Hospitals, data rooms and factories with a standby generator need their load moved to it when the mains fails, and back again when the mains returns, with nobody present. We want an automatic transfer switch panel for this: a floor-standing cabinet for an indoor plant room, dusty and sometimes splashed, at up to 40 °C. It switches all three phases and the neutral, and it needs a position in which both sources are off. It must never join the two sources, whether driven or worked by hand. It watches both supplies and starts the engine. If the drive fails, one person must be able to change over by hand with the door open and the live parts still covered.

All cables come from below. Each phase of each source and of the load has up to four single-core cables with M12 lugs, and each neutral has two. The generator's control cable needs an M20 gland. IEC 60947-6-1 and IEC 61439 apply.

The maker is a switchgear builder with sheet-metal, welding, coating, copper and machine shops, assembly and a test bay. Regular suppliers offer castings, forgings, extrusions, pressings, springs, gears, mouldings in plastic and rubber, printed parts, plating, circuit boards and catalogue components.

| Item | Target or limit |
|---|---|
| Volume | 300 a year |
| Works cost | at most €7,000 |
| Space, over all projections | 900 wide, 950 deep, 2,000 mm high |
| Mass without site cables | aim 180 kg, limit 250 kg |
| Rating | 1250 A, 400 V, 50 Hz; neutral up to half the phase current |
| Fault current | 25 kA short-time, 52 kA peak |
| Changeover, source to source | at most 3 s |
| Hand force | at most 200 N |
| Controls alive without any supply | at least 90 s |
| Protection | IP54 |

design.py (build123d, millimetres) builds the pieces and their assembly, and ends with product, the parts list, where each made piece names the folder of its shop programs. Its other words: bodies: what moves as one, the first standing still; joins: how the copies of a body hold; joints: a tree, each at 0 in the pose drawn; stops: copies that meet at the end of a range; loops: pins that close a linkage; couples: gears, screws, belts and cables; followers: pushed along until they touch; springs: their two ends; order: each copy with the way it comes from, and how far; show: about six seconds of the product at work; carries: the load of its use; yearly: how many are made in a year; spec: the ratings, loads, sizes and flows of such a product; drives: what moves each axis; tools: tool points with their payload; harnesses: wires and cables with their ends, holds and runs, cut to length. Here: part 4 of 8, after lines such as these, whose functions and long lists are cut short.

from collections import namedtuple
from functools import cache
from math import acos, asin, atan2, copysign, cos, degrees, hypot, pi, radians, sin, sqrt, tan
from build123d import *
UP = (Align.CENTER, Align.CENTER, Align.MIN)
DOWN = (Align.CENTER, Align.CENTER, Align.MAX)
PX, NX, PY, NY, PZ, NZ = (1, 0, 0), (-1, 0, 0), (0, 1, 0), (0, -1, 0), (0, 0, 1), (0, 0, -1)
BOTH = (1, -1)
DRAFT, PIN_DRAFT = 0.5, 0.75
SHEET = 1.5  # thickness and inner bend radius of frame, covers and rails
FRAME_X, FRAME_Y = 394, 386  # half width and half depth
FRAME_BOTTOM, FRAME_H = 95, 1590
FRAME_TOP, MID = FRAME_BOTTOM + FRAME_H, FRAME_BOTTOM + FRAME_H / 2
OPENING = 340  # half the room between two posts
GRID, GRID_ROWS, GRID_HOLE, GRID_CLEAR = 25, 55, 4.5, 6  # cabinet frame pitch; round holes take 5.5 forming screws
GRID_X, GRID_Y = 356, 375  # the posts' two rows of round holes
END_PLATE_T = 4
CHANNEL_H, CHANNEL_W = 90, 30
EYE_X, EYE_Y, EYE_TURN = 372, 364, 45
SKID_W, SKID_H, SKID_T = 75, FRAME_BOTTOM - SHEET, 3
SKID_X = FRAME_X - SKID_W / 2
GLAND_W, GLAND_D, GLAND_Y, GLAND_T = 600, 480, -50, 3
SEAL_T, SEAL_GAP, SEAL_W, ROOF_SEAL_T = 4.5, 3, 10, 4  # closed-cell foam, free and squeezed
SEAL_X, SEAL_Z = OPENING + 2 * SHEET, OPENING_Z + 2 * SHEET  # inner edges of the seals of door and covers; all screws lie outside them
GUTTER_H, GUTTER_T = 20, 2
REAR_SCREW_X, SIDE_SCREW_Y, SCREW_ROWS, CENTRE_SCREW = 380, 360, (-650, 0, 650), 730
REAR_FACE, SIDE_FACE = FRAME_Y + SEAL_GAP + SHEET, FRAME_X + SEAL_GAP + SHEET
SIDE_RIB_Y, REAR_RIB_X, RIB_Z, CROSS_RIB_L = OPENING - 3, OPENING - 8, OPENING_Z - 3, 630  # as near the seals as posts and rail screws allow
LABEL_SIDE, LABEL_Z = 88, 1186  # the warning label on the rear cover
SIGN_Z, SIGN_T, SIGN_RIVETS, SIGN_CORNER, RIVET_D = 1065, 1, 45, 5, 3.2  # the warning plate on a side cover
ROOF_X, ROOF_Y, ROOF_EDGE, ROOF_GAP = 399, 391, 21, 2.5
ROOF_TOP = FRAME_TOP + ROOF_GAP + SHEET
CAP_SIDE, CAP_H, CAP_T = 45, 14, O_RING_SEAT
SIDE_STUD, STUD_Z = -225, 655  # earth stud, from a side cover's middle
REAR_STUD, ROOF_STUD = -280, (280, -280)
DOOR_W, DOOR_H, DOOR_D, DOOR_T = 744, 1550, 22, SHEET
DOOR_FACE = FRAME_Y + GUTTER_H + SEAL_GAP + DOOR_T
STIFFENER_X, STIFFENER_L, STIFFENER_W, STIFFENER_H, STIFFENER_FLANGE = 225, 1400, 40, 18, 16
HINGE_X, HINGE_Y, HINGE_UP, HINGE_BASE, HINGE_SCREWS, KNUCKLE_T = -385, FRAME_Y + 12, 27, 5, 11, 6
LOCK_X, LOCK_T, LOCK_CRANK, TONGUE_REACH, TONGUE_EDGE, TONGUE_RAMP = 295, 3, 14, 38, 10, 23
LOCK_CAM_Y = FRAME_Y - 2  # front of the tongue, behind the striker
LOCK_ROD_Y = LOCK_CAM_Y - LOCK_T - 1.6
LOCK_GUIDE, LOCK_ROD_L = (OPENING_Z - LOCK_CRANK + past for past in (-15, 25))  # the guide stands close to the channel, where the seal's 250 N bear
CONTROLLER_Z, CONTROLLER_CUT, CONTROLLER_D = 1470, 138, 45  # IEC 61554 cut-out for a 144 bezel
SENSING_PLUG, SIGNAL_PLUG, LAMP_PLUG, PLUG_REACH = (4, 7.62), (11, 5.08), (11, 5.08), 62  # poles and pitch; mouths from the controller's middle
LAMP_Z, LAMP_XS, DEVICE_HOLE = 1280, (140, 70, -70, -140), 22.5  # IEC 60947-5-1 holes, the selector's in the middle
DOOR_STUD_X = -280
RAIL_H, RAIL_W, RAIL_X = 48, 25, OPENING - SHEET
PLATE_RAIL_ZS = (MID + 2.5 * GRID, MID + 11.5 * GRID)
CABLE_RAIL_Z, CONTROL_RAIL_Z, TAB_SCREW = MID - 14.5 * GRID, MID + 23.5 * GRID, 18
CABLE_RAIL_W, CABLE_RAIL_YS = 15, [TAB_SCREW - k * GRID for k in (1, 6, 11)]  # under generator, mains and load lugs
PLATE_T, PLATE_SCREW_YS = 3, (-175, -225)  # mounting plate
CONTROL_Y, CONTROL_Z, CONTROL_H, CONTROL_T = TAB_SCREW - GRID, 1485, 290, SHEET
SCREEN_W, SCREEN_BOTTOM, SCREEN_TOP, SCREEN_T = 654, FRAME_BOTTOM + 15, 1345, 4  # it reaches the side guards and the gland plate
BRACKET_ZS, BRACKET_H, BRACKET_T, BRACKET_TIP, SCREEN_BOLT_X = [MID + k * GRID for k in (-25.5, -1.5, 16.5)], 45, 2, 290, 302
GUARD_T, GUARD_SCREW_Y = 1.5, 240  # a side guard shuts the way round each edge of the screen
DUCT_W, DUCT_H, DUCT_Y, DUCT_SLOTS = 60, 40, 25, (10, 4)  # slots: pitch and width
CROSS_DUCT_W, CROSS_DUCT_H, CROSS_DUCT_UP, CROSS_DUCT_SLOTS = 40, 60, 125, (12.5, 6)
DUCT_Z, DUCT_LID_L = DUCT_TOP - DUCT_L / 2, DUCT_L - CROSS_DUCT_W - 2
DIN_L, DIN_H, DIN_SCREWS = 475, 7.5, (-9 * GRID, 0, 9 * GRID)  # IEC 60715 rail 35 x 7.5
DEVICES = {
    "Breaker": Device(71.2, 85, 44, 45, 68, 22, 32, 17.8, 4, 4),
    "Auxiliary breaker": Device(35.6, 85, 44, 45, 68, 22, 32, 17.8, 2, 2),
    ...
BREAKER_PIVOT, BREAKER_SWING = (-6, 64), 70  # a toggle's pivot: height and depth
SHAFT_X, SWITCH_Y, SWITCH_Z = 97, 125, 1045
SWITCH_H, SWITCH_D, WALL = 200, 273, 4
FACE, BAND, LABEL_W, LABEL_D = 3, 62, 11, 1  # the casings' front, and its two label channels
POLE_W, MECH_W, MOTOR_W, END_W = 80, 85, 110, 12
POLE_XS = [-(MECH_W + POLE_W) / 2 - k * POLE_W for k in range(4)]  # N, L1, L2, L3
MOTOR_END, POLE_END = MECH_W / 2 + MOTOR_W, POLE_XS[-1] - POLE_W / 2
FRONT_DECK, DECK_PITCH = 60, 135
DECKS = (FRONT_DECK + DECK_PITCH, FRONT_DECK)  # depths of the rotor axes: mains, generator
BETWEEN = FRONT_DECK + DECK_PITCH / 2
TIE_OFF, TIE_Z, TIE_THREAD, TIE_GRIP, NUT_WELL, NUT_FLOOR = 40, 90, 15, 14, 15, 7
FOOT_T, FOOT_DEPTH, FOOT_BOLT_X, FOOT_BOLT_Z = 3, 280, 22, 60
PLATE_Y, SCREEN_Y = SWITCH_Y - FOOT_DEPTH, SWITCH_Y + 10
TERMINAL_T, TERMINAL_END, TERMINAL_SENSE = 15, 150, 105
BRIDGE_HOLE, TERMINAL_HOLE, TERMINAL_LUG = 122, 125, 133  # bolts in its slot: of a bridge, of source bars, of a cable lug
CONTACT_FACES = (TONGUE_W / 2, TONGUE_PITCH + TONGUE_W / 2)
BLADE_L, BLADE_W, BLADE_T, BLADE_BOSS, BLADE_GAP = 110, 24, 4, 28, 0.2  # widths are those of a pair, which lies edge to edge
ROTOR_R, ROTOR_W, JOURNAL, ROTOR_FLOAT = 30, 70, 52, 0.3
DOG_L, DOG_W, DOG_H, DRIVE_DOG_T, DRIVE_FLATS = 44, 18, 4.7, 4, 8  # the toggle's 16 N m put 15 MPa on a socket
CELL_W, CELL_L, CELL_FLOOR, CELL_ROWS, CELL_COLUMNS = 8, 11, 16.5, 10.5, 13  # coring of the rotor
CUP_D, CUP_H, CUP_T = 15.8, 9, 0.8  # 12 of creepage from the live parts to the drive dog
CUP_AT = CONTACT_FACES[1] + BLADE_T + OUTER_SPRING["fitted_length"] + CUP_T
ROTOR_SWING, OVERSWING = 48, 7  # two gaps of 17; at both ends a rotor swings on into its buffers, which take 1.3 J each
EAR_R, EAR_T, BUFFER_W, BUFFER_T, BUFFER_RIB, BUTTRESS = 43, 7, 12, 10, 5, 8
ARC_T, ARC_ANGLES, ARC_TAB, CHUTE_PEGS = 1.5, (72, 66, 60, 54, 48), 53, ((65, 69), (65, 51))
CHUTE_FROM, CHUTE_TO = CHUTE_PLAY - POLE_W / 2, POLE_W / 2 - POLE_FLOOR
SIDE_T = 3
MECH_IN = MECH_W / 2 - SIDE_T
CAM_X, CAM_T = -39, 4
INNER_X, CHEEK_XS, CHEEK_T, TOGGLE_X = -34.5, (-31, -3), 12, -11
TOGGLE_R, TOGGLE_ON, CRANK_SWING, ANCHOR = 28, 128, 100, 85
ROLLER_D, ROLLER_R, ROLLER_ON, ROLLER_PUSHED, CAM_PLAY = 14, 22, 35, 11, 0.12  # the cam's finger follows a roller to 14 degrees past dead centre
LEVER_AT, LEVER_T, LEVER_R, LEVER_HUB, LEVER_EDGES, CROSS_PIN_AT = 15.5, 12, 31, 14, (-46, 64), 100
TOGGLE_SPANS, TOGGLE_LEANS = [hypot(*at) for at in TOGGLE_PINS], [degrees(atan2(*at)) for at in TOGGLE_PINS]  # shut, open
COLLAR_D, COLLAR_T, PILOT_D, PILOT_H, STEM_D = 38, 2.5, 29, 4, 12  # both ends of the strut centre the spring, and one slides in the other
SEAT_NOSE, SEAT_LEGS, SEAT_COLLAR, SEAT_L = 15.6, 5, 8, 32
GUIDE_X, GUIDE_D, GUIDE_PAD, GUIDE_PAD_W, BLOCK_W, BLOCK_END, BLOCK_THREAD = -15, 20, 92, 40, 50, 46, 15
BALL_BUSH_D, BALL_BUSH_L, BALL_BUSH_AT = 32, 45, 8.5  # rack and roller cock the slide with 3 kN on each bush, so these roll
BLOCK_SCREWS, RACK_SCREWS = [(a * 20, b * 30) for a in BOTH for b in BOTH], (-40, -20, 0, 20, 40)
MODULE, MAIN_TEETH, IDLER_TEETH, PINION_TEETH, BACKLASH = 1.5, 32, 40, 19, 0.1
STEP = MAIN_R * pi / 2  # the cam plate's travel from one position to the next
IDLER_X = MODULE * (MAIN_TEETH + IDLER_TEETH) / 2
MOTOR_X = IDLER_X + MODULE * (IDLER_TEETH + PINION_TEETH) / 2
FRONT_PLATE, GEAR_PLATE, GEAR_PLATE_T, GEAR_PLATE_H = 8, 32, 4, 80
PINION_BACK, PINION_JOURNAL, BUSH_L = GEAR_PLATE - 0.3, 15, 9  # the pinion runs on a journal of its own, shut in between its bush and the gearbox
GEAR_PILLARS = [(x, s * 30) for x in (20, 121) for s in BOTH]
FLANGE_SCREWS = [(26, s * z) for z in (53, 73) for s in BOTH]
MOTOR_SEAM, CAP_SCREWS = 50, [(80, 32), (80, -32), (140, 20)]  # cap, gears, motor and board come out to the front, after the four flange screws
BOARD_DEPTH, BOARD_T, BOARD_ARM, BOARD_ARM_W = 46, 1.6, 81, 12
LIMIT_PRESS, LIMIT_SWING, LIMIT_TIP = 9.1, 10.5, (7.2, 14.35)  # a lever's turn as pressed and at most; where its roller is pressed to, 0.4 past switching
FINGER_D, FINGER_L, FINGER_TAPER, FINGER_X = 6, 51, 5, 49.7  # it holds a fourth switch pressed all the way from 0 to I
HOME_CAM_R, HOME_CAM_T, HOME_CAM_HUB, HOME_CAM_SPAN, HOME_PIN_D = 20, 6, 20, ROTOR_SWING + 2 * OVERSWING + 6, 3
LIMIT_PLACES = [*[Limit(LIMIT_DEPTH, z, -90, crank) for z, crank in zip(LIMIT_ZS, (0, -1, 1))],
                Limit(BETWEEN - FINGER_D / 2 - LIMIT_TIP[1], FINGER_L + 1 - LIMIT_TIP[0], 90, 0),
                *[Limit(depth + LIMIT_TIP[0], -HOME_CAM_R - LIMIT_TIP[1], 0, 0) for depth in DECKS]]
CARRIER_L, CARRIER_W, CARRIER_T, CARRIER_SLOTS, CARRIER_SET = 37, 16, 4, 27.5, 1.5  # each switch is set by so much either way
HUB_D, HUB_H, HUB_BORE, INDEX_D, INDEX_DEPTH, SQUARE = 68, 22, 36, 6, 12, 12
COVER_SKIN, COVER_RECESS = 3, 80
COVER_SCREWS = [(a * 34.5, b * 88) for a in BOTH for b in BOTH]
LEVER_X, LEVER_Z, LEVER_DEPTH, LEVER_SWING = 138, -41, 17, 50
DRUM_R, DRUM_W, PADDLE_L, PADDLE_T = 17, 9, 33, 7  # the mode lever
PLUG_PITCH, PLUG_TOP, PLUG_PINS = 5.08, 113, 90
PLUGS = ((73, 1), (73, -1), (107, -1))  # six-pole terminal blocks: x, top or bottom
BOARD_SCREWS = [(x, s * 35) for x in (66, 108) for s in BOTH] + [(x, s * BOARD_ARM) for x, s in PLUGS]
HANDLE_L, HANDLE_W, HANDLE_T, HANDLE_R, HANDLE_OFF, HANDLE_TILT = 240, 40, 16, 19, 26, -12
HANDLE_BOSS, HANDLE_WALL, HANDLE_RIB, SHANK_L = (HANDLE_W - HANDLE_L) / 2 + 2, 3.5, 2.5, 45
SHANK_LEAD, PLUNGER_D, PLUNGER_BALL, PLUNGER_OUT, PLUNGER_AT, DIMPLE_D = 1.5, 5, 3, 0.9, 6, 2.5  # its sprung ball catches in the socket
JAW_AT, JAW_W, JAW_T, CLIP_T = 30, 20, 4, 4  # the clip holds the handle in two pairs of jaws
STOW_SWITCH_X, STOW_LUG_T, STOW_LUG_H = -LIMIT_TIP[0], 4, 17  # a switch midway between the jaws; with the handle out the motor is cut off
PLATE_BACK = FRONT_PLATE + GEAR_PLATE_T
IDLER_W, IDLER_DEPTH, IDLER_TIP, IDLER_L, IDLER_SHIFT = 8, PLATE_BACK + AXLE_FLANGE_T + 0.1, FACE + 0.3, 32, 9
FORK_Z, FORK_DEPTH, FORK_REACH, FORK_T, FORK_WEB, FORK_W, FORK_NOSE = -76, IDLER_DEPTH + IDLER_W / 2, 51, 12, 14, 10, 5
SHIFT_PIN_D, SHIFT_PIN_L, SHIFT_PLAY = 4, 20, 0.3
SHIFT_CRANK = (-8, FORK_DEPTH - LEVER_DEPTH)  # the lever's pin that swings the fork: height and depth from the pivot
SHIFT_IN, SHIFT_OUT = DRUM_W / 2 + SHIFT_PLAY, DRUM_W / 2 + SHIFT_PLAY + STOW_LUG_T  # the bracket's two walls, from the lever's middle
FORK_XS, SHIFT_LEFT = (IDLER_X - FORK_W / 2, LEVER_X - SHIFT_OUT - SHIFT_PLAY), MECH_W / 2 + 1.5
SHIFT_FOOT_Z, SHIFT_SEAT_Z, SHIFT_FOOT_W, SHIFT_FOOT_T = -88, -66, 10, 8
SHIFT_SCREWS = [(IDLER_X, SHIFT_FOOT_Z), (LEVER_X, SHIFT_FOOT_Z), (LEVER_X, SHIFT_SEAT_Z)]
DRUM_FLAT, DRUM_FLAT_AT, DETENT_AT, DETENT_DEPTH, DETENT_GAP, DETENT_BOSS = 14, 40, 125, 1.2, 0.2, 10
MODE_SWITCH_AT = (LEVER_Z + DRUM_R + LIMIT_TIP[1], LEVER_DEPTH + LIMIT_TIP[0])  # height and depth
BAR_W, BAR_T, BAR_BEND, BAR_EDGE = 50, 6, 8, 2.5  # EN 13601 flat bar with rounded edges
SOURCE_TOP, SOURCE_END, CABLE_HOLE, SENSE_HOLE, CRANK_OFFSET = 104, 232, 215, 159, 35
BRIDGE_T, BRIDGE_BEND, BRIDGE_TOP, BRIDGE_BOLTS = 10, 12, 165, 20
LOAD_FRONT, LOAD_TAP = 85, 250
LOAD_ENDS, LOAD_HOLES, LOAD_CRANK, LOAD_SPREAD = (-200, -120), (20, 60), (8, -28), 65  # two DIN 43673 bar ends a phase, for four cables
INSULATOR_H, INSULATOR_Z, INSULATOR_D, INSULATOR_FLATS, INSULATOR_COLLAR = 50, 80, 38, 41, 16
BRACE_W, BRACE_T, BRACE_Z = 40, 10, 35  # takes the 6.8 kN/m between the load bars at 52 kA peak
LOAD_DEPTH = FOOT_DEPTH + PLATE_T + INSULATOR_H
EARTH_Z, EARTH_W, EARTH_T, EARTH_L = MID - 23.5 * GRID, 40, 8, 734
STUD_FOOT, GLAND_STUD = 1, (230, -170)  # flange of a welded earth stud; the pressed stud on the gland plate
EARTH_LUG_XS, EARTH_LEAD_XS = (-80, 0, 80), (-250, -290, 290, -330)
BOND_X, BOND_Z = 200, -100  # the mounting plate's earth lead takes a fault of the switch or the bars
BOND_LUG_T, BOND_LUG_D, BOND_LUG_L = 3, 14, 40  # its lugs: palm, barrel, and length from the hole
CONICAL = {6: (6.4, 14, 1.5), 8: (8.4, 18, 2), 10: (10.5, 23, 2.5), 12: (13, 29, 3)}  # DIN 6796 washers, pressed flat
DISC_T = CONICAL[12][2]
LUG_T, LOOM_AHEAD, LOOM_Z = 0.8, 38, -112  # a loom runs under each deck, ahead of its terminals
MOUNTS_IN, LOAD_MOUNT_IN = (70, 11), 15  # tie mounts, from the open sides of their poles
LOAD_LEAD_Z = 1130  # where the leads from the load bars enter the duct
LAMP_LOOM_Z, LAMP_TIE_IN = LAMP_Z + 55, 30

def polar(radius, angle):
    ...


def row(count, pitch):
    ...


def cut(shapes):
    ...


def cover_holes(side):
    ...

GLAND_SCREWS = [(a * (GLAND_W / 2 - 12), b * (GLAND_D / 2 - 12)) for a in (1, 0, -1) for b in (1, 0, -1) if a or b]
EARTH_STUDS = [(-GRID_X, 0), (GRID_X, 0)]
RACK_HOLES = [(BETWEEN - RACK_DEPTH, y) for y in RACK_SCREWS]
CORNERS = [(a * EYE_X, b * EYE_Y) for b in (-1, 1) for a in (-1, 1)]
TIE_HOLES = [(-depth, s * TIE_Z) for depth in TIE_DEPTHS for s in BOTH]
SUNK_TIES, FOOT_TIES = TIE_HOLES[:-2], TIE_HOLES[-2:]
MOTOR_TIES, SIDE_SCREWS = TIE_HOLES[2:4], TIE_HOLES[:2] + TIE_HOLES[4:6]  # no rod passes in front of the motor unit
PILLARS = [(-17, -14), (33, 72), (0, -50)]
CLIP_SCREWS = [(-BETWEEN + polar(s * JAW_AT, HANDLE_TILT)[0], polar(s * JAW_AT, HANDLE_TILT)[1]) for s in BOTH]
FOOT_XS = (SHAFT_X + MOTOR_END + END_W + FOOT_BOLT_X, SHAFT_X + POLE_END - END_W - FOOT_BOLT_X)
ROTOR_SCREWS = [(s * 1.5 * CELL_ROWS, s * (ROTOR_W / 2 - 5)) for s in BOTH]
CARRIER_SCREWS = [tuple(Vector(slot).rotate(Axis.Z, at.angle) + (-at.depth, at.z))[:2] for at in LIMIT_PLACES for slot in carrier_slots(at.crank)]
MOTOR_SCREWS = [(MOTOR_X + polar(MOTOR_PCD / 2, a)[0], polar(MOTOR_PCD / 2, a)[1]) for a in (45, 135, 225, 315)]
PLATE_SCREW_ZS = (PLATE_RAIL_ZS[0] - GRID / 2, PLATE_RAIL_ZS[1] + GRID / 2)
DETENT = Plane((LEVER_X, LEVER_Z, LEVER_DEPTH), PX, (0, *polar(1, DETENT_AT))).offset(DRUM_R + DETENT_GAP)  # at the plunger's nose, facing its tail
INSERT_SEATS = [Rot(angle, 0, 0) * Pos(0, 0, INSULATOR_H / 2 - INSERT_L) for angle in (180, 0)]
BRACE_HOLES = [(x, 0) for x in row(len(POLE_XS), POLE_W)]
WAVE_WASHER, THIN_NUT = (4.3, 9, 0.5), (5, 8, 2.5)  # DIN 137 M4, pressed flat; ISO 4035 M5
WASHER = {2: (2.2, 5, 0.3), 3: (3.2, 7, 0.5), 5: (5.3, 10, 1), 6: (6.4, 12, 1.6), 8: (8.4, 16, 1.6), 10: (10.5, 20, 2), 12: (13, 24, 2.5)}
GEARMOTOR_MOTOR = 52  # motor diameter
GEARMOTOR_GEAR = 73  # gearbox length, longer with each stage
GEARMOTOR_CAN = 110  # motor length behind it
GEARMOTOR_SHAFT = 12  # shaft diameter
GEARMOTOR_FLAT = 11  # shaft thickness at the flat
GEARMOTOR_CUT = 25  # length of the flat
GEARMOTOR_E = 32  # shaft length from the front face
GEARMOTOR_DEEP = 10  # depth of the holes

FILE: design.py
def make_gearmotor_motor():
    end = -GEARMOTOR_GEAR - GEARMOTOR_CAN
    with BuildPart() as motor:
        with Locations((0, 0, end + GEARMOTOR_CAN / 2)):
            Cylinder(GEARMOTOR_MOTOR / 2, GEARMOTOR_CAN)
        fillet(motor.edges().group_by(Axis.Z)[0], GEARMOTOR_MOTOR * 0.03)
        with Locations((0, 0, end + GEARMOTOR_CAN * 0.45)):
            Cylinder(GEARMOTOR_MOTOR / 2 + 0.08, GEARMOTOR_CAN * 0.6)  # flux ring rolled round the can
        with Locations((0, 0, end - 1)):
            Cylinder(GEARMOTOR_MOTOR * 0.16, 2)  # rear bearing
        with Locations((GEARMOTOR_MOTOR * 0.33, 0, end - 2.5), (-GEARMOTOR_MOTOR * 0.33, 0, end - 2.5)):
            Box(0.5, GEARMOTOR_MOTOR * 0.09, 7)  # terminals
    return motor.part


def make_gearmotor_shaft():
    with BuildPart() as shaft:
        with Locations((0, 0, (GEARMOTOR_E - GEARMOTOR_DEEP) / 2)):
            Cylinder(GEARMOTOR_SHAFT / 2, GEARMOTOR_E + GEARMOTOR_DEEP)
        chamfer(shaft.edges().group_by(Axis.Z)[-1], 0.4)
        with Locations((GEARMOTOR_FLAT, 0, GEARMOTOR_E - GEARMOTOR_CUT / 2)):
            Box(GEARMOTOR_SHAFT, GEARMOTOR_SHAFT, GEARMOTOR_CUT, mode=Mode.SUBTRACT)  # the flat
    return shaft.part


LIMIT_L = 19.8  # case length
LIMIT_H = 10.2  # case height
LIMIT_T = 6.4  # case thickness
LIMIT_BELOW = 2.9  # mounting holes above the case's foot
LIMIT_PITCH = 9.5  # between the mounting holes
LIMIT_HOLE = 2.35  # mounting hole
LIMIT_PX = -2.5  # plunger from the middle, along x
LIMIT_PD = 2  # plunger diameter
LIMIT_TX = [-8, 0.8, 8]  # terminals along x
LIMIT_TERM_W = 3.2  # terminal width
LIMIT_TERM_L = 6.4  # terminal length
LIMIT_TERM_T = 0.5  # terminal thickness
LIMIT_EYE = 1.6  # hole in the terminal
LIMIT_HINGE = (-8.6, 7.6, LIMIT_T / 2)  # the lever's hinge
LIMIT_REACH = 16  # lever's length from its hinge
LIMIT_LIFT = 12.5  # lever's slope at rest
LIMIT_WIDE = 3.6  # lever width
LIMIT_ROLLER = 4.8  # roller diameter
LIMIT_RISE = 3.4  # roller's axis above the lever


def make_limit_case():
    top = LIMIT_H - LIMIT_BELOW
    with BuildPart() as case:
        with Locations((0, top - LIMIT_H / 2, LIMIT_T / 2)):
            Box(LIMIT_L, LIMIT_H, LIMIT_T)
        chamfer(case.edges().filter_by(Axis.Z), 0.4)
        with Locations((-LIMIT_PITCH / 2, 0, LIMIT_T / 2), (LIMIT_PITCH / 2, 0, LIMIT_T / 2)):
            Cylinder(LIMIT_HOLE / 2, LIMIT_T, mode=Mode.SUBTRACT)
        with Locations(Location((LIMIT_PX, top - 1, LIMIT_T / 2), (90, 0, 0))):
            Cylinder(LIMIT_PD / 2 + 0.05, 2.4, mode=Mode.SUBTRACT)  # the plunger's guide
        with BuildSketch(Plane.XY.offset(LIMIT_T - 1.2)):
            with Locations((0, top - LIMIT_H / 2)):
                Rectangle(LIMIT_L, LIMIT_H)
                Rectangle(LIMIT_L - 0.4, LIMIT_H - 0.4, mode=Mode.SUBTRACT)
        extrude(amount=0.15, mode=Mode.SUBTRACT)  # joint of case and cover
    return case.part


def make_limit_lever():
    under = (LIMIT_PX - LIMIT_HINGE[0]) * tan(radians(LIMIT_LIFT)) + LIMIT_HINGE[1] - 0.1  # the lever's height over the plunger
    foot = LIMIT_H - LIMIT_BELOW - 1
    with BuildPart() as lever:
        with Locations(Location(LIMIT_HINGE, (0, 0, LIMIT_LIFT))):
            Cylinder(0.6, LIMIT_WIDE)  # rolled end, the hinge
            with Locations((LIMIT_REACH / 2, 0, 0)):
                Box(LIMIT_REACH, 0.3, LIMIT_WIDE)
            with Locations(*[(LIMIT_REACH, LIMIT_RISE / 2 + 0.3, s * (LIMIT_WIDE / 2 - 0.15)) for s in BOTH]):
                Box(2, LIMIT_RISE + 0.9, 0.3)  # ears
            with Locations((LIMIT_REACH, LIMIT_RISE, 0)):
                Cylinder(LIMIT_ROLLER / 2, LIMIT_WIDE - 0.6)
                Cylinder(0.6, LIMIT_WIDE + 0.4)
        with Locations(Location((LIMIT_PX, (under + foot) / 2, LIMIT_T / 2), (90, 0, 0))):
            Cylinder(LIMIT_PD / 2, under - foot)  # the plunger, which follows the lever
    return lever.part


def make_limit_terminals():
    with BuildPart() as tabs:
        with Locations(*[(x, -LIMIT_BELOW - LIMIT_TERM_L / 2, LIMIT_T / 2) for x in LIMIT_TX]):
            Box(LIMIT_TERM_T, LIMIT_TERM_L, LIMIT_TERM_W)
        with Locations(*[Location((x, -LIMIT_BELOW - LIMIT_TERM_L + 2.2, LIMIT_T / 2), (0, 90, 0)) for x in LIMIT_TX]):
            Cylinder(LIMIT_EYE / 2, 2, mode=Mode.SUBTRACT)
    return tabs.part


CIRCLIP_T = 1.2  # ring thickness
CIRCLIP_LUG = 4  # height of the lugs, across the ring
CIRCLIP_B = 2.6  # ring's width opposite the gap
CIRCLIP_HOLE = 2  # plier holes
CIRCLIP_WIDE = 4  # width of a lug, along the ring
CIRCLIP_GROOVE = 19  # groove diameter
CIRCLIP_SLOT = 1.3  # groove width
CIRCLIP_GAP = 4  # gap between the lugs, fitted


def make_circlip_ring():
    inner = CIRCLIP_GROOVE / 2  # it sits on the groove's floor
    across = CIRCLIP_GAP / 2 + CIRCLIP_WIDE / 2  # from the middle to a plier hole
    with BuildPart() as ring:
        with BuildSketch() as flat:
            with Locations((0, 0.2 * CIRCLIP_B)):
                Circle(inner + 0.8 * CIRCLIP_B)  # off centre: the ring thins towards its lugs
            with Locations((-across, -0.6 * inner), (across, -0.6 * inner)):
                Rectangle(CIRCLIP_WIDE, inner + CIRCLIP_LUG, align=(Align.CENTER, Align.MAX))
            Circle(inner + CIRCLIP_LUG, mode=Mode.INTERSECT)
            Circle(inner, mode=Mode.SUBTRACT)
            Rectangle(CIRCLIP_GAP, inner + 2 * CIRCLIP_LUG, align=(Align.CENTER, Align.MAX), mode=Mode.SUBTRACT)
            fillet(flat.vertices(), 0.15 * CIRCLIP_B)
            down = sqrt((inner + CIRCLIP_LUG - CIRCLIP_HOLE) ** 2 - across**2)
            with Locations((-across, -down), (across, -down)):
                Circle(CIRCLIP_HOLE / 2, mode=Mode.SUBTRACT)  # for the pliers
        extrude(amount=CIRCLIP_T)
    return ring.part


RIVET_HEAD, RIVET_RIM, RIVET_CROWN = 6.3, 0.45, 1.3  # the head: diameter, rim and height
RIVET_BULB, RIVET_TAIL, RIVET_MANDREL = 4.4, 5, 1.7  # the set end: diameter and length; the mandrel's diameter


def make_rivet_mandrel():
    """Broken off inside the rivet; its head stays in the closed end."""
    with BuildPart() as mandrel:
        with Locations((0, 0, -SIGN_T - SHEET - 1)):
            Cylinder(RIVET_MANDREL / 2, SIGN_T + SHEET, align=UP)
            Cylinder(0.4 * RIVET_D, 1.5, align=DOWN)
    return mandrel.part


def make_rivet_body():
    back, tip = -SIGN_T - SHEET, -SIGN_T - SHEET - RIVET_TAIL
    with BuildPart() as body:
        with BuildSketch(Plane.XZ):
            with BuildLine():
                Polyline((RIVET_HEAD / 2, RIVET_RIM), (RIVET_HEAD / 2, 0), (RIVET_D / 2, 0), (RIVET_D / 2, back))
                Spline((RIVET_D / 2, back), (RIVET_BULB / 2, back - 0.4 * RIVET_D), (RIVET_D / 2, tip), tangents=((1, 0), (-0.1, -1)))  # swollen by the mandrel
                Polyline((RIVET_D / 2, tip), (0, tip), (0, back), (RIVET_MANDREL / 2, back), (RIVET_MANDREL / 2, RIVET_CROWN))
                ThreePointArc((RIVET_MANDREL / 2, RIVET_CROWN), (0.32 * RIVET_HEAD, RIVET_RIM + 0.72 * (RIVET_CROWN - RIVET_RIM)), (RIVET_HEAD / 2, RIVET_RIM))
            make_face()
        revolve(axis=Axis.Z)
        cut(make_rivet_mandrel())
    return body.part


# ==== Where each copy stands

def facing(origin, way):
    """A frame whose z points that way; where z is level, its y points up."""
    return Plane(origin, x_dir=PX if way[2] else Vector(PZ).cross(Vector(way)), z_dir=way).location

def across(x, depth=0, z=0):
    """In the switch, z along the rotors."""
    return facing((SHAFT_X + x, SWITCH_Y - depth, SWITCH_Z + z), PX)


def deep(x=0, z=0, depth=0):
    """In the switch, z into its depth."""
    return facing((SHAFT_X + x, SWITCH_Y - depth, SWITCH_Z + z), NY)


def turn(angle):
    return Rot(0, 0, angle)


def lift(height):
    return Pos(0, 0, height)


def each(frames, *inner):
    return [frame * place for frame in frames for place in inner]


def spots(places, height=0, over=False):
    return [Pos(*at, height) * (OVER if over else Location()) for at in places]


OVER = Rot(180, 0, 0)
AT = {}

# Frame and skids
QUARTERS = [Pos(0, 0, MID) * r * Pos(OPENING, OPENING) for r in (turn(180), OVER, Rot(0, 180, 0), Location())]  # rear two, front two
PLATE_OFF = (FRAME_H - END_PLATE_T) / 2
WALLS = [facing((0, -FRAME_Y, MID), PY), facing((-FRAME_X, 0, MID), PX), facing((FRAME_X, 0, MID), NX), facing((0, FRAME_Y, MID), NY)]
REAR, SIDES, FRONT = WALLS[:1], WALLS[1:3], WALLS[3:]
GLAND, GUTTER = Pos(0, GLAND_Y, FRAME_BOTTOM), each(FRONT, lift(-GUTTER_H))
UPRIGHT_EDGES, CROSS_EDGES = [turn(a) * Pos(0, SEAL_X) for a in (90, 270)], [turn(a) * Pos(0, SEAL_Z) for a in (180, 0)]  # round a wall's opening
AT["Post"] = QUARTERS
AT["Post plate"] = [q * lift(end * s * PLATE_OFF) for end in (-1, 1) for q, s in zip(QUARTERS, (1, -1, -1, 1))]
AT["Weld nut"] = spots(CORNERS, FRAME_BOTTOM + END_PLATE_T) + spots(CORNERS, FRAME_TOP - END_PLATE_T, True)
AT["Frame channel"] = [wall * turn(a) * Pos(0, (CHANNEL_H - FRAME_H) / 2) for a in (0, 180) for wall in WALLS]
AT["Side gutter"], AT["Cross gutter"] = each(GUTTER, *UPRIGHT_EDGES), each(GUTTER, *CROSS_EDGES)
AT["Skid"] = [Pos(-SKID_X, 0, SKID_H) * Rot(0, 180, 0), Pos(SKID_X, 0, SKID_H) * OVER]
AT["Skid wall"] = each(AT["Skid"], Pos(-SKID_W / 2, 0, (SKID_H + SKID_T) / 2) * Rot(0, 90, 0))
AT["Anchor foot"] = [Pos(s * SKID_X, 0) * turn(a) * Pos(0, -FRAME_Y) for s in (-1, 1) for a in (0, 180)]
AT["Skid stud"] = spots(CORNERS, FRAME_BOTTOM + 17)  # set with thread sealant
AT["Skid washer"] = spots(CORNERS, SKID_H - SKID_T, True)
AT["Skid nut"] = each(AT["Skid washer"], lift(WASHER[12][2]))

# Covers and roof
COVER_NUTS = each(REAR, *spots(cover_holes(REAR_SCREW_X), over=True)) + each(SIDES, *spots(cover_holes(SIDE_SCREW_Y), over=True))
FRONT_NUTS = each(FRONT, *spots(cover_holes(REAR_SCREW_X), over=True))  # lock side, hinge side, channels
GLAND_NUTS = each([GLAND], *spots(GLAND_SCREWS))
SIGNS = [facing((0, -REAR_FACE, LABEL_Z), NY), facing((-SIDE_FACE, 0, SIGN_Z), NX), facing((SIDE_FACE, 0, SIGN_Z), PX)]
AT["Rivet nut"] = COVER_NUTS + FRONT_NUTS + GLAND_NUTS
AT["Cover screw"] = each(COVER_NUTS, lift(SEAL_GAP + SHEET))
AT["Blanking screw"] = each(FRONT_NUTS[:3], lift(SEAL_GAP))
AT["Hinge screw"] = each(FRONT_NUTS[3:6], lift(HINGE_BASE))
AT["Gland plate screw"] = each(GLAND_NUTS, lift(SEAL_GAP + GLAND_T))
AT["Side cover"] = each(SIDES, lift(-SEAL_GAP - SHEET))
COVER_INSIDES = each(REAR + SIDES, lift(-SEAL_GAP))
AT["Upright stiffener"] = [inside * turn(a) * Pos(0, out) for inside, out in zip(COVER_INSIDES, (REAR_RIB_X, SIDE_RIB_Y, SIDE_RIB_Y)) for a in (90, 270)]
AT["Cross stiffener"] = each(COVER_INSIDES, *[turn(a) * Pos(0, RIB_Z) for a in (180, 0)])
AT["Upright seal"], AT["Cross seal"] = (each(each(GUTTER + REAR + SIDES, lift(-SEAL_GAP / 2)), *edges) for edges in (UPRIGHT_EDGES, CROSS_EDGES))
AT["Warning plate"] = SIGNS[1:]
AT["Sign rivet"] = AT["Rivet mandrel"] = each(SIGNS[1:], *spots([polar(SIGN_RIVETS, a) for a in (90, 210, 330)], SIGN_T))
AT["Roof cap"] = [Pos(a * ROOF_X, b * ROOF_Y, ROOF_TOP) * turn(degrees(atan2(b, a)) - 45) for b in (-1, 1) for a in (-1, 1)]
AT["Roof washer"] = spots(CORNERS, FRAME_TOP)
AT["Eye bolt O-ring"] = spots(CORNERS, ROOF_TOP + CAP_T / 2)
AT["Eye bolt"] = [Pos(x, y, ROOF_TOP + CAP_T) * turn(EYE_TURN if x * y < 0 else -EYE_TURN) for x, y in CORNERS]
AT["Earth stud"] = [facing((DOOR_STUD_X, DOOR_FACE - DOOR_T, STUD_Z), NY), facing((REAR_STUD, SHEET - REAR_FACE, STUD_Z), PY),
                    *each(AT["Side cover"], Pos(SIDE_STUD, STUD_Z - MID, SHEET)), facing((*ROOF_STUD, ROOF_TOP - SHEET), NZ),
                    facing((-OPENING, GRID_Y, MID - 8.5 * GRID), PX), facing((GRID_X, OPENING, MID - 8.5 * GRID), NY),
                    facing((GRID_X, -OPENING, MID + 26.5 * GRID), PY)]  # the last three on posts, for door, lock side and roof
EARTH_SEATS = each(AT["Earth stud"], lift(STUD_FOOT)) + [GLAND * Pos(*GLAND_STUD, SEAL_GAP + GLAND_T)]
AT["Earth washer"] = each(EARTH_SEATS, lift(LUG_T))
AT["Earth nut"] = each(AT["Earth washer"], lift(CONICAL[6][2]))

# Door
DOOR = facing((0, DOOR_FACE, MID), NY)
LOCK, CONTROLLER, SELECTOR = (facing((x, DOOR_FACE, z), PY) for x, z in ((LOCK_X, MID), (0, CONTROLLER_Z), (0, LAMP_Z)))
LOCK_CAM = facing((LOCK_X, LOCK_CAM_Y, MID), NY)
ROD_EYES = [LOCK_CAM * turn(a) * Pos(LOCK_CRANK, LOCK_CRANK) for a in (0, 180)]
LAMPS = [facing((x, DOOR_FACE, LAMP_Z), PY) for x in LAMP_XS]  # mains live, I shut, II shut, generator live
BEHIND_DOOR = lift(-DOOR_T) * OVER
CONTROLLER_BACK = DOOR * Pos(0, CONTROLLER_Z - MID, CONTROLLER_D)
AT["Door stiffener"] = each([DOOR], *spots([(-STIFFENER_X, 0), (STIFFENER_X, 0)], DOOR_T + STIFFENER_H, True))
AT["Hinge leaf"] = AT["Hinge knuckle"] = [Pos(HINGE_X, HINGE_Y, MID + z + HINGE_UP) for z in SCREW_ROWS]
AT["Knuckle washer"] = [facing((DOOR_T - DOOR_W / 2, HINGE_Y, MID + z + HINGE_UP + s * HINGE_SCREWS), PX) for z in SCREW_ROWS for s in BOTH]
AT["Knuckle screw"] = each(AT["Knuckle washer"], lift(WASHER[5][2]))
AT["Lock pivot"] = each(ROD_EYES, lift(LOCK_T))
AT["Pivot nut"] = each(ROD_EYES, OVER)
AT["Lock washer"] = each(ROD_EYES, lift(LOCK_T))
AT["Lock rod"] = each(ROD_EYES, lift(LOCK_CAM_Y - LOCK_ROD_Y))
AT["Rod guide"] = each(ROD_EYES, Pos(0, LOCK_GUIDE, LOCK_CAM_Y - DOOR_FACE + DOOR_T))
AT["Guide washer"] = each(AT["Lock rod"], Pos(0, LOCK_GUIDE, LOCK_T + 0.2))
AT["Guide screw"] = each(AT["Guide washer"], lift(1))
AT["Source lamp"], AT["Position lamp"] = LAMPS[::3], LAMPS[1:3]
AT["Device gasket"] = LAMPS + [SELECTOR, LOCK]
AT["Ring nut"] = each(AT["Device gasket"], BEHIND_DOOR)
AT["Sensing plug"], AT["Signal plug"] = ([CONTROLLER_BACK * turn(90) * Pos(z, PLUG_REACH) for z in heights] for heights in ((48, 10), (-38,)))
AT["Lamp plug"] = [CONTROLLER_BACK * turn(180) * Pos(0, PLUG_REACH)]

# Rails, screen and control gear
CONTROL = facing((0, CONTROL_Y, CONTROL_Z), PY)
DUCT = facing((-RAIL_X, DUCT_Y, DUCT_Z), PX)
DUCT_HOLES = [z + GRID / 2 - DUCT_Z for z in (CABLE_RAIL_Z, *PLATE_RAIL_ZS)]
DUCT_GAPS = [(wall, SWITCH_Z + LOOM_Z - DUCT_Z) for wall in BOTH] + [(-1, LOAD_LEAD_Z - DUCT_Z)]
RAIL_ROW = ["End stop", "Breaker", "Breaker", "Auxiliary breaker", "Supply relay", "End stop", "Power supply", "End stop", "Buffer module",
            *["Earth terminal"] * 3, *["Rail terminal"] * 14, "Earth terminal", "End stop"]  # from the hinge side; the mains' breaker first
RAIL_COPIES, RAIL_WIDTHS = [f"{name}-{RAIL_ROW[:k + 1].count(name)}" for k, name in enumerate(RAIL_ROW)], [DEVICES[name].width for name in RAIL_ROW]
for k, name in enumerate(RAIL_ROW):
    AT.setdefault(name, []).append(CONTROL * Pos((sum(RAIL_WIDTHS[k + 1:]) - sum(RAIL_WIDTHS[:k])) / 2, 0, DIN_H))
AT["Breaker toggle"], AT["Auxiliary toggle"] = (each(AT[name], Pos(0, *BREAKER_PIVOT) * Rot(-BREAKER_SWING / 2, 0, 0))
                                                for name in ("Breaker", "Auxiliary breaker"))
AT["Side rail"] = [facing((s * RAIL_X, 0, z), (s, 0, 0)) for s in (-1, 1) for z in (CABLE_RAIL_Z, *PLATE_RAIL_ZS, CONTROL_RAIL_Z)]
AT["Cable rail"] = [facing((0, y, CABLE_RAIL_Z), NY) for y in CABLE_RAIL_YS]
AT["Cable rail screw"] = [facing((s * (RAIL_X - SHEET), y - TAB_SCREW, CABLE_RAIL_Z + b * GRID / 2), (-s, 0, 0))
                          for s in (-1, 1) for y in CABLE_RAIL_YS for b in BOTH]
AT["Rail screw"] = each(AT["Side rail"], *spots([(a * GRID_Y, b * GRID / 2) for a in BOTH for b in BOTH], over=True))
AT["Plate screw"] = [facing((s * (RAIL_X - PLATE_T), y, z), (-s, 0, 0)) for s in (-1, 1) for y in PLATE_SCREW_YS for z in PLATE_SCREW_ZS]
AT["Control plate screw"] = [facing((s * (RAIL_X - CONTROL_T), CONTROL_Y - TAB_SCREW, CONTROL_RAIL_Z + b * GRID / 2), (-s, 0, 0))
                             for s in (-1, 1) for b in BOTH]
AT["Screen bracket"] = [Pos(s * OPENING, SCREEN_Y, z) * Rot(0, 90 - 90 * s, 0) for s in (-1, 1) for z in BRACKET_ZS]
AT["Bracket screw"] = [facing((s * (OPENING - BRACKET_T), GRID_Y, z + b * GRID / 2), (-s, 0, 0)) for s in (-1, 1) for z in BRACKET_ZS for b in BOTH]
AT["Screen stud"] = [facing((s * SCREEN_BOLT_X, SCREEN_Y - BRACKET_T, z), PY) for s in (-1, 1) for z in BRACKET_ZS]
AT["Screen washer"] = each(AT["Screen stud"], lift(BRACKET_T + SCREEN_T))
AT["Screen nut"] = each(AT["Screen washer"], lift(WASHER[6][2]))
AT["Side guard"] = [facing((s * (OPENING - BRACKET_T - GUARD_T / 2), 0, SWITCH_Z), PX) * lift(-GUARD_T / 2) for s in (-1, 1)]
AT["Guard screw"] = [facing((s * (OPENING - BRACKET_T - GUARD_T), GUARD_SCREW_Y, z), (-s, 0, 0)) for s in (-1, 1) for z in BRACKET_ZS]
AT["Striker screw"] = [facing((OPENING - 2, GRID_Y, MID + z), NX) for z in (0, GRID)]
AT["Duct screw"] = each([DUCT], *spots([(0, y) for y in DUCT_HOLES], SHEET))
AT["Cross duct"] = AT["Cross duct lid"] = [CONTROL * Pos(0, s * CROSS_DUCT_UP) * turn(90) for s in (-1, 1)]
AT["Control screw"] = [CONTROL * Pos(x, z, SHEET if z else 1) for z in row(3, CROSS_DUCT_UP) for x in DIN_SCREWS]
EARTH = facing((0, STUD_FOOT - OPENING, EARTH_Z), PY) * turn(180)
AT["Earth bar stud"], AT["Earth bar washer"], AT["Earth bar nut"] = (each([EARTH], *spots(EARTH_STUDS, z)) for z in (-STUD_FOOT, EARTH_T, EARTH_T + CONICAL[8][2]))
AT["Earth lead washer"] = each([EARTH], *spots([(x, 0) for x in EARTH_LEAD_XS], EARTH_T + LUG_T))
AT["Earth lead screw"] = each(AT["Earth lead washer"], lift(CONICAL[6][2]))
PLATE = facing((0, PLATE_Y, SWITCH_Z), NY)
AT["Bond lug"] = [PLATE * Pos(BOND_X, BOND_Z, PLATE_T), EARTH * Pos(BOND_X, 0, EARTH_T)]
AT["Bond washer"] = each(AT["Bond lug"], lift(BOND_LUG_T))
AT["Bond nut"], AT["Bond screw"] = ([washer * lift(CONICAL[8][2])] for washer in AT["Bond washer"])

# Poles: the mains deck first, N to L3
POLES = [across(x, depth) for depth in DECKS for x in POLE_XS]
ROTORS = POLES[:4] + each(POLES[4:], turn(-ROTOR_SWING))
CHUTES = each(POLES, turn(0), turn(180))
BLADE_XS = sorted(s * (face + BLADE_T / 2) for face in CONTACT_FACES for s in BOTH)
AT["Pole housing"] = POLES
AT["Pole window"] = [deep(x, 0, depth - FRONT_DECK + FACE + 0.5) for depth in DECKS for x in POLE_XS]
AT["Terminal"] = AT["Terminal wedge"] = each([deep(x, 0, depth) for depth in DECKS for x in POLE_XS], Location(), OVER)
AT["Rotor half"] = each(ROTORS, turn(180), turn(0))
AT["Rotor buffer"] = each(CHUTES, *[turn(angle) * Pos(s * (EAR_T + BUFFER_T), EAR_R - BUFFER_W / 2, CHUTE_TO) * Rot(0, -s * (90 + DRAFT), 0)
                                    * Pos(-s * (BUFFER_W / 2 + 2), 0) for s, angle in zip(BOTH, (-ROTOR_SWING, 0))])  # open, shut
AT["Blade"] = each(AT["Rotor half"], *map(lift, BLADE_XS))
AT["Contact spring"] = each(ROTORS, *[side * lift(CONTACT_FACES[0] + BLADE_T) for side in (OVER, Location())])
AT["Spring cup"] = each(ROTORS, lift(-CUP_AT), OVER * lift(-CUP_AT))
AT["Outer contact spring"] = each(AT["Spring cup"], lift(CUP_T))
AT["Rotor screw"] = each(ROTORS, *[facing((CELL_FLOOR, y, z), PX) for y, z in ROTOR_SCREWS])
AT["Chute cheek"] = each(CHUTES, lift(CHUTE_TO - ARC_T), lift(CHUTE_FROM))
AT["Arc plate"] = each(CHUTES, *[turn(a) * Rot(90, 0, 0) for a in ARC_ANGLES])

# Toggle mechanism: the generator's half is the mains' half turned round, and stands open
HALVES = [across(0, DECKS[0]), across(0, DECKS[1]) * turn(180)]
CRANKS = [HALVES[0], HALVES[1] * turn(-CRANK_SWING)]
SHAFTS = [HALVES[0], HALVES[1] * turn(-ROTOR_SWING)]
ANCHORS = [half * Pos(0, ANCHOR) * turn(lean) for half, lean in zip(HALVES, TOGGLE_LEANS)]
SLIDE = across(CAM_X, BETWEEN, STEP)
GUIDE = Pos(SHAFT_X + GUIDE_X, SWITCH_Y - BETWEEN, SWITCH_Z)
STOW = across(MOTOR_END + END_W, BETWEEN) * turn(HANDLE_TILT)
AT["Inner plate"] = each(HALVES, lift(INNER_X))
AT["Pillar"] = each(HALVES, *spots(PILLARS, INNER_X))
AT["Pillar screw"] = each(HALVES, *spots(PILLARS, MECH_W / 2))
AT["Drive shaft"] = SHAFTS
AT["Drive dog"] = each(SHAFTS, lift(-MECH_W / 2 - ROTOR_FLOAT - DRIVE_DOG_T))
AT["Drive lever"] = each(SHAFTS, lift(LEVER_AT))
AT["Lever pin"] = each(AT["Drive lever"], turn(CROSS_PIN_AT) * Rot(0, 90, 0) * lift(LEVER_HUB))
AT["Crank cheek"] = AT["Needle bearing"] = each(CRANKS, *map(lift, CHEEK_XS))
AT["Roller pin"] = AT["Roller"] = each(CRANKS, Pos(*polar(ROLLER_R, ROLLER_ON), CAM_X - 0.3))
AT["Toggle pin"] = each(CRANKS, Pos(*polar(TOGGLE_R, TOGGLE_ON), CHEEK_XS[0]))
AT["Trunnion"] = ANCHORS
AT["Spring guide"] = each(ANCHORS, lift(TOGGLE_X) * Rot(90, 0, 0))
AT["Spring seat"] = [anchor * Pos(0, -span, TOGGLE_X) * Rot(-90, 0, 0) for anchor, span in zip(ANCHORS, TOGGLE_SPANS)]
AT["Toggle spring"], AT["Open toggle spring"] = ([seat * lift(SEAT_COLLAR + COLLAR_T)] for seat in AT["Spring seat"])
AT["Block screw"] = each([SLIDE], *spots(BLOCK_SCREWS, over=True))
AT["Rack screw"] = each([SLIDE], *spots(RACK_HOLES, over=True))
AT["Slide bush"] = each([GUIDE * lift(STEP)], lift(BALL_BUSH_AT), OVER * lift(BALL_BUSH_AT))
AT["Circlip"] = each([GUIDE], lift(SWITCH_H / 2), OVER * lift(SWITCH_H / 2))
AT["Position cam"] = [across(FINGER_X, depth) * turn(s * ROTOR_SWING / 2) for depth, s in zip(DECKS, BOTH)]
AT["Position cam pin"] = each(AT["Position cam"], Rot(0, -90, 0) * lift(HOME_CAM_HUB / 2))

# Microswitches: six on carriers on the motor side plate, and two on slotted lugs
LIMITS, LUG_SWITCHES = ("I", "0", "II", "side", "mains", "generator"), ("handle", "mode")
LIMITS_PRESSED = [0 if name in ("0", "II") else LIMIT_PRESS for name in LIMITS + LUG_SWITCHES]
CARRIERS = [across(MECH_W / 2, at.depth, at.z) * turn(at.angle) for at in LIMIT_PLACES]
AT["Limit carrier"] = [frame for frame, at in zip(CARRIERS, LIMIT_PLACES) if not at.crank]
AT["Cranked carrier"] = [frame if at.crank > 0 else frame * lift(CARRIER_T) * Rot(0, 180, 0) for frame, at in zip(CARRIERS, LIMIT_PLACES) if at.crank]
AT["Carrier washer"] = each([across(MECH_W / 2)], *spots(CARRIER_SCREWS, CARRIER_T))
AT["Carrier screw"] = each(AT["Carrier washer"], lift(WASHER[3][2]))
STOW_SWITCH = STOW * Pos(STOW_SWITCH_X, LIMIT_T / 2, HANDLE_OFF - LIMIT_TIP[1]) * Rot(90, 0, 0)
MODE_SWITCH = across(LEVER_X + SHIFT_IN, *MODE_SWITCH_AT[::-1]) * OVER
AT["Limit switch"] = AT["Limit tags"] = each(CARRIERS, lift(CARRIER_T)) + [STOW_SWITCH, MODE_SWITCH]
AT["Limit lever"] = [case * Pos(LIMIT_HINGE) * turn(-pressed) * Pos(LIMIT_HINGE).inverse() for case, pressed in zip(AT["Limit switch"], LIMITS_PRESSED)]
SWITCH_HOLES = [(x, 0) for x in row(2, LIMIT_PITCH)]
AT["Limit screw"] = each(AT["Limit switch"][:len(LIMITS)], *spots(SWITCH_HOLES, LIMIT_T))
AT["Switch screw"] = each([STOW_SWITCH, MODE_SWITCH], *spots(SWITCH_HOLES, LIMIT_T))
AT["Switch washer"] = each([STOW_SWITCH, MODE_SWITCH], *spots(SWITCH_HOLES, -STOW_LUG_T, True))
AT["Switch nut"] = each(AT["Switch washer"], lift(WASHER[2][2]))

# Gear train, clutch and front
MOTOR, PINION = (deep(MOTOR_X, 0, depth) * Rot(0, 180, 0) for depth in (GEAR_PLATE + GEAR_PLATE_T, PINION_BACK))
IDLER = deep(IDLER_X, 0, IDLER_DEPTH) * turn(180 / IDLER_TEETH)
LEVER, FORK = deep(LEVER_X, LEVER_Z, LEVER_DEPTH), deep(0, FORK_Z, FORK_DEPTH)
SHANK = STOW * Pos(HANDLE_BOSS, 0, HANDLE_OFF + HANDLE_WALL)
BALL_SEATED = PLUNGER_OUT + PLUNGER_BALL / 2 * (sqrt(2) - 1) - DETENT_DEPTH - DETENT_GAP  # in a notch the detent's ball is still pushed in so far
AT["Ball plunger"] = [SHANK * Pos(SQUARE / 2, 0, SHANK_L - PLUNGER_AT) * Rot(0, 90, 0), deep() * DETENT.location * OVER]
AT["Plunger ball"] = [AT["Ball plunger"][0], AT["Ball plunger"][1] * lift(-BALL_SEATED)]
AT["Idler bush"] = [deep(IDLER_X, 0, depth) for depth in (GEAR_PLATE + GEAR_PLATE_T, PLATE_BACK)]
AT["Shift pin"] = [end * Rot(0, 90 * s, 0) * lift(-SHIFT_PIN_L) for end, s in (  # the lever's pivot and crank pin, and the fork's two pivots
    (LEVER * Pos(SHIFT_PIN_L - SHIFT_OUT, 0), 1), (LEVER * Pos(DRUM_W / 2 - SHIFT_PIN_L, *SHIFT_CRANK), -1),
    (FORK * Pos(SHIFT_LEFT, 0), -1), (FORK * Pos(LEVER_X - SHIFT_IN, 0), 1))]
AT["Shift bracket screw"] = each([deep()], *spots(SHIFT_SCREWS, PLATE_BACK + SHIFT_FOOT_T))
AT["Gear pillar"] = each([deep()], *spots(GEAR_PILLARS, FRONT_PLATE + GEAR_PLATE_T))
AT["Gear pillar screw"] = each([deep()], *spots(GEAR_PILLARS, GEAR_PLATE + GEAR_PLATE_T), *spots(GEAR_PILLARS, FRONT_PLATE, True))
AT["Motor screw"] = each([deep()], *spots(MOTOR_SCREWS, GEAR_PLATE, True))
AT["Flange screw"] = each([deep()], *spots(FLANGE_SCREWS, FRONT_PLATE, True))
AT["Flange nut"] = each([deep()], *spots(FLANGE_SCREWS, FRONT_PLATE + GEAR_PLATE_T + SIDE_T))
AT["Shaft bush"] = [deep(0, 0, GEAR_PLATE) * OVER, deep(0, 0, PLATE_BACK)]
AT["Board spacer"] = each([deep()], *spots(BOARD_SCREWS, GEAR_PLATE + GEAR_PLATE_T))
AT["Board screw"] = each([deep()], *spots(BOARD_SCREWS, BOARD_DEPTH + BOARD_T))
AT["Terminal block"] = [deep(x, s * PLUG_TOP, BOARD_DEPTH) * turn(90 - 90 * s) for x, s in PLUGS]
AT["Clip screw"] = each([across(MOTOR_END + END_W)], *spots(CLIP_SCREWS, CLIP_T))
AT["Motor cap screw"] = each([deep()], *spots(CAP_SCREWS, FACE + COVER_SKIN, True))
AT["Mechanism cover screw"] = each([deep()], *spots(COVER_SCREWS, 6, True))

# The stack and its feet
END_COVERS = [across(MOTOR_END), across(POLE_END) * OVER]
AT["Switch foot"] = each(END_COVERS, lift(END_W))
AT["Tie pillar"] = each([across(0)], *spots(TIE_HOLES))
AT["Side screw"] = each([across(MECH_W / 2)], *spots(SIDE_SCREWS))
AT["Tie rod"], AT["Foot rod"] = (each([across(TIE_GRIP - MECH_IN)], *spots(ties)) for ties in (SUNK_TIES, FOOT_TIES))
AT["Motor rod"], AT["Motor foot rod"] = (each([across(MECH_IN - TIE_GRIP)], *spots(ties, over=True)) for ties in (MOTOR_TIES, FOOT_TIES))
AT["Tie washer"] = [place for cover, ties in zip(END_COVERS, (MOTOR_TIES, SUNK_TIES))
                    for place in each([cover], *spots(ties, NUT_FLOOR), *spots(FOOT_TIES, END_W + FOOT_T))]
AT["Tie nut"] = each(AT["Tie washer"], lift(WASHER[6][2]))
AT["Foot stud"] = [facing((x, PLATE_Y - PLATE_T, SWITCH_Z + s * FOOT_BOLT_Z), PY) for x in FOOT_XS for s in BOTH]
AT["Foot washer"] = each(AT["Foot stud"], lift(PLATE_T + FOOT_T))
AT["Foot nut"] = each(AT["Foot washer"], lift(WASHER[8][2]))

# Copper. A lap is the frame on its bolt head's side, and the thickness that it clamps; each cable bolt has 17 to spare for two lugs.
PHASES = [(x, depth) for depth in DECKS for x in POLE_XS[1:]]
HALF_T = TERMINAL_T / 2
BRIDGE_LAPS = [(deep(x, BRIDGE_HOLE, BETWEEN) * side * lift(HALF_T + BRIDGE_T - DECK_PITCH / 2), BRIDGE_T + TERMINAL_T)
               for side in (OVER, Location()) for x in POLE_XS]
SOURCE_LAPS = ([(deep(x, -TERMINAL_HOLE, d - HALF_T - BAR_T) * OVER, TERMINAL_T + 2 * BAR_T) for x, d in PHASES]
               + [(deep(POLE_XS[0], -TERMINAL_LUG, d - HALF_T) * OVER, TERMINAL_T) for d in DECKS])
LUG_LAPS = [(deep(x, -CABLE_HOLE, d + off) * OVER, BAR_T) for off in (-HALF_T - BAR_T, HALF_T + CRANK_OFFSET) for x, d in PHASES]
LAYERS = (1, 2, 2, 2)  # load bars of N, L1, L2, L3
LOAD_LAPS = [(Pos(SHAFT_X + x, SWITCH_Y - BETWEEN + s * BRIDGE_BOLTS, SWITCH_Z + BRIDGE_TOP + n * BAR_T), BRIDGE_T + n * BAR_T)
             for x, n in zip(POLE_XS, LAYERS) for s in BOTH]
OUTLET_LAPS = [(deep(x, LOAD_ENDS[layer] + up, LOAD_DEPTH + layer * (BAR_T + LOAD_SPREAD)) * OVER, BAR_T)
               for x, n in zip(POLE_XS, LAYERS) for layer in range(n) for up in LOAD_HOLES]
EARTH_LAPS = [(EARTH * Pos(x, 0) * OVER, EARTH_T) for x in EARTH_LUG_XS]
LUG_LAPS += OUTLET_LAPS + EARTH_LAPS
LAPS = BRIDGE_LAPS + SOURCE_LAPS + LUG_LAPS
AT["Source bar"] = [deep(x, 0, d - HALF_T - BAR_T) for x, d in PHASES]
AT["Cranked bar"] = [deep(x, 0, d + HALF_T) for x, d in PHASES]

SENSE_POINTS = (each(AT["Source bar"], Pos(0, -SENSE_HOLE) * OVER) + [deep(POLE_XS[0], -TERMINAL_SENSE, d - HALF_T) * OVER for d in DECKS]
                + [deep(x, BRIDGE_TOP + n * BAR_T, LOAD_TAP) * Rot(-90, 0, 0) for x, n in zip(POLE_XS[:2], LAYERS)])  # phases, neutrals, load
AT["Sense washer"] = each(SENSE_POINTS, lift(LUG_T))
AT["Sense screw"] = each(AT["Sense washer"], lift(WAVE_WASHER[2]))
AT["Bridge"] = [deep(x, 0, BETWEEN) for x in POLE_XS]
AT["Inner load bar"] = [deep(x) for x in POLE_XS]
AT["Outer load bar"] = AT["Inner load bar"][1:]
AT["Bridge bolt"], AT["Terminal bolt"], AT["Lug bolt"] = ([f * lift(DISC_T) for f, _ in laps] for laps in (BRIDGE_LAPS, SOURCE_LAPS, LUG_LAPS))
AT["Conical washer"] = [place for f, grip in LAPS for place in (f, f * OVER * lift(grip))]
AT["Bar nut"] = [f * OVER * lift(grip + DISC_T) for f, grip in LAPS]
AT["Load bolt"] = [f * lift(CONICAL[10][2]) for f, _ in LOAD_LAPS]
AT["Load washer"] = [f for f, _ in LOAD_LAPS] + [f * OVER * lift(grip) for f, grip in LOAD_LAPS]
AT["Load nut"] = each(AT["Load washer"][8:], lift(CONICAL[10][2]))
AT["Insulator"] = [deep(x, INSULATOR_Z, LOAD_DEPTH - INSULATOR_H / 2) for x in POLE_XS]
AT["Insulator insert"] = each(AT["Insulator"], *INSERT_SEATS)
AT["Insulator foot bolt"] = each(AT["Insulator"], OVER * lift(INSULATOR_H / 2 + PLATE_T))
AT["Insulator washer"] = [deep(x, INSULATOR_Z, LOAD_DEPTH + n * BAR_T) for x, n in zip(POLE_XS, LAYERS)]
INSULATOR_BOLTS = each(AT["Insulator washer"], lift(WASHER[10][2]))
AT["Neutral bar bolt"], AT["Insulator bolt"] = INSULATOR_BOLTS[:1], INSULATOR_BOLTS[1:]
BRACE = deep((POLE_XS[0] + POLE_XS[-1]) / 2, BRACE_Z, LOAD_DEPTH - BRACE_T)
AT["Brace washer"] = each([BRACE], *spots(BRACE_HOLES, over=True)) + each(AT["Insulator washer"], Pos(0, BRACE_Z - INSULATOR_Z))
AT["Brace bolt"], AT["Brace nut"] = (each(washers, lift(WASHER[10][2])) for washers in (AT["Brace washer"][:4], AT["Brace washer"][4:]))


def pole_mount(pole, depth, inward, side):
    """A pole's housing, and a place on its drafted top (side 1) or bottom (-1)."""
    edge = deep(POLE_XS[pole % 4] - POLE_W / 2, side * SWITCH_H / 2, depth)
    return f"Pole housing-{pole + 1}", edge * turn(-side * DRAFT) * Pos(inward, 0) * Rot(-90 * side, 0, 0)


# What holds the wiring: each tie mount with the piece that it sticks to, and the door loom's clips
SOURCES, LINES, LAMP_NAMES = ("mains", "generator"), ("N", "L1", "L2", "L3"), ("mains lamp", "lamp I", "lamp II", "generator lamp")
MOUNTS = {f"{source} tie {n + 1}": pole_mount(4 * k + 2 + n, DECKS[k] - LOOM_AHEAD, MOUNTS_IN[n], -1) for k, source in enumerate(SOURCES) for n in (0, 1)}
MOUNTS |= {f"load tie {pole}": pole_mount(pole, LOAD_TAP, LOAD_MOUNT_IN, 1) for pole in (1, 2, 3)}
MOUNTS |= {f"{name} tie": ("Door-1", DOOR * Pos(x - copysign(LAMP_TIE_IN, x), LAMP_LOOM_Z - MID, DOOR_T)) for name, x in zip(LAMP_NAMES, LAMP_XS)}
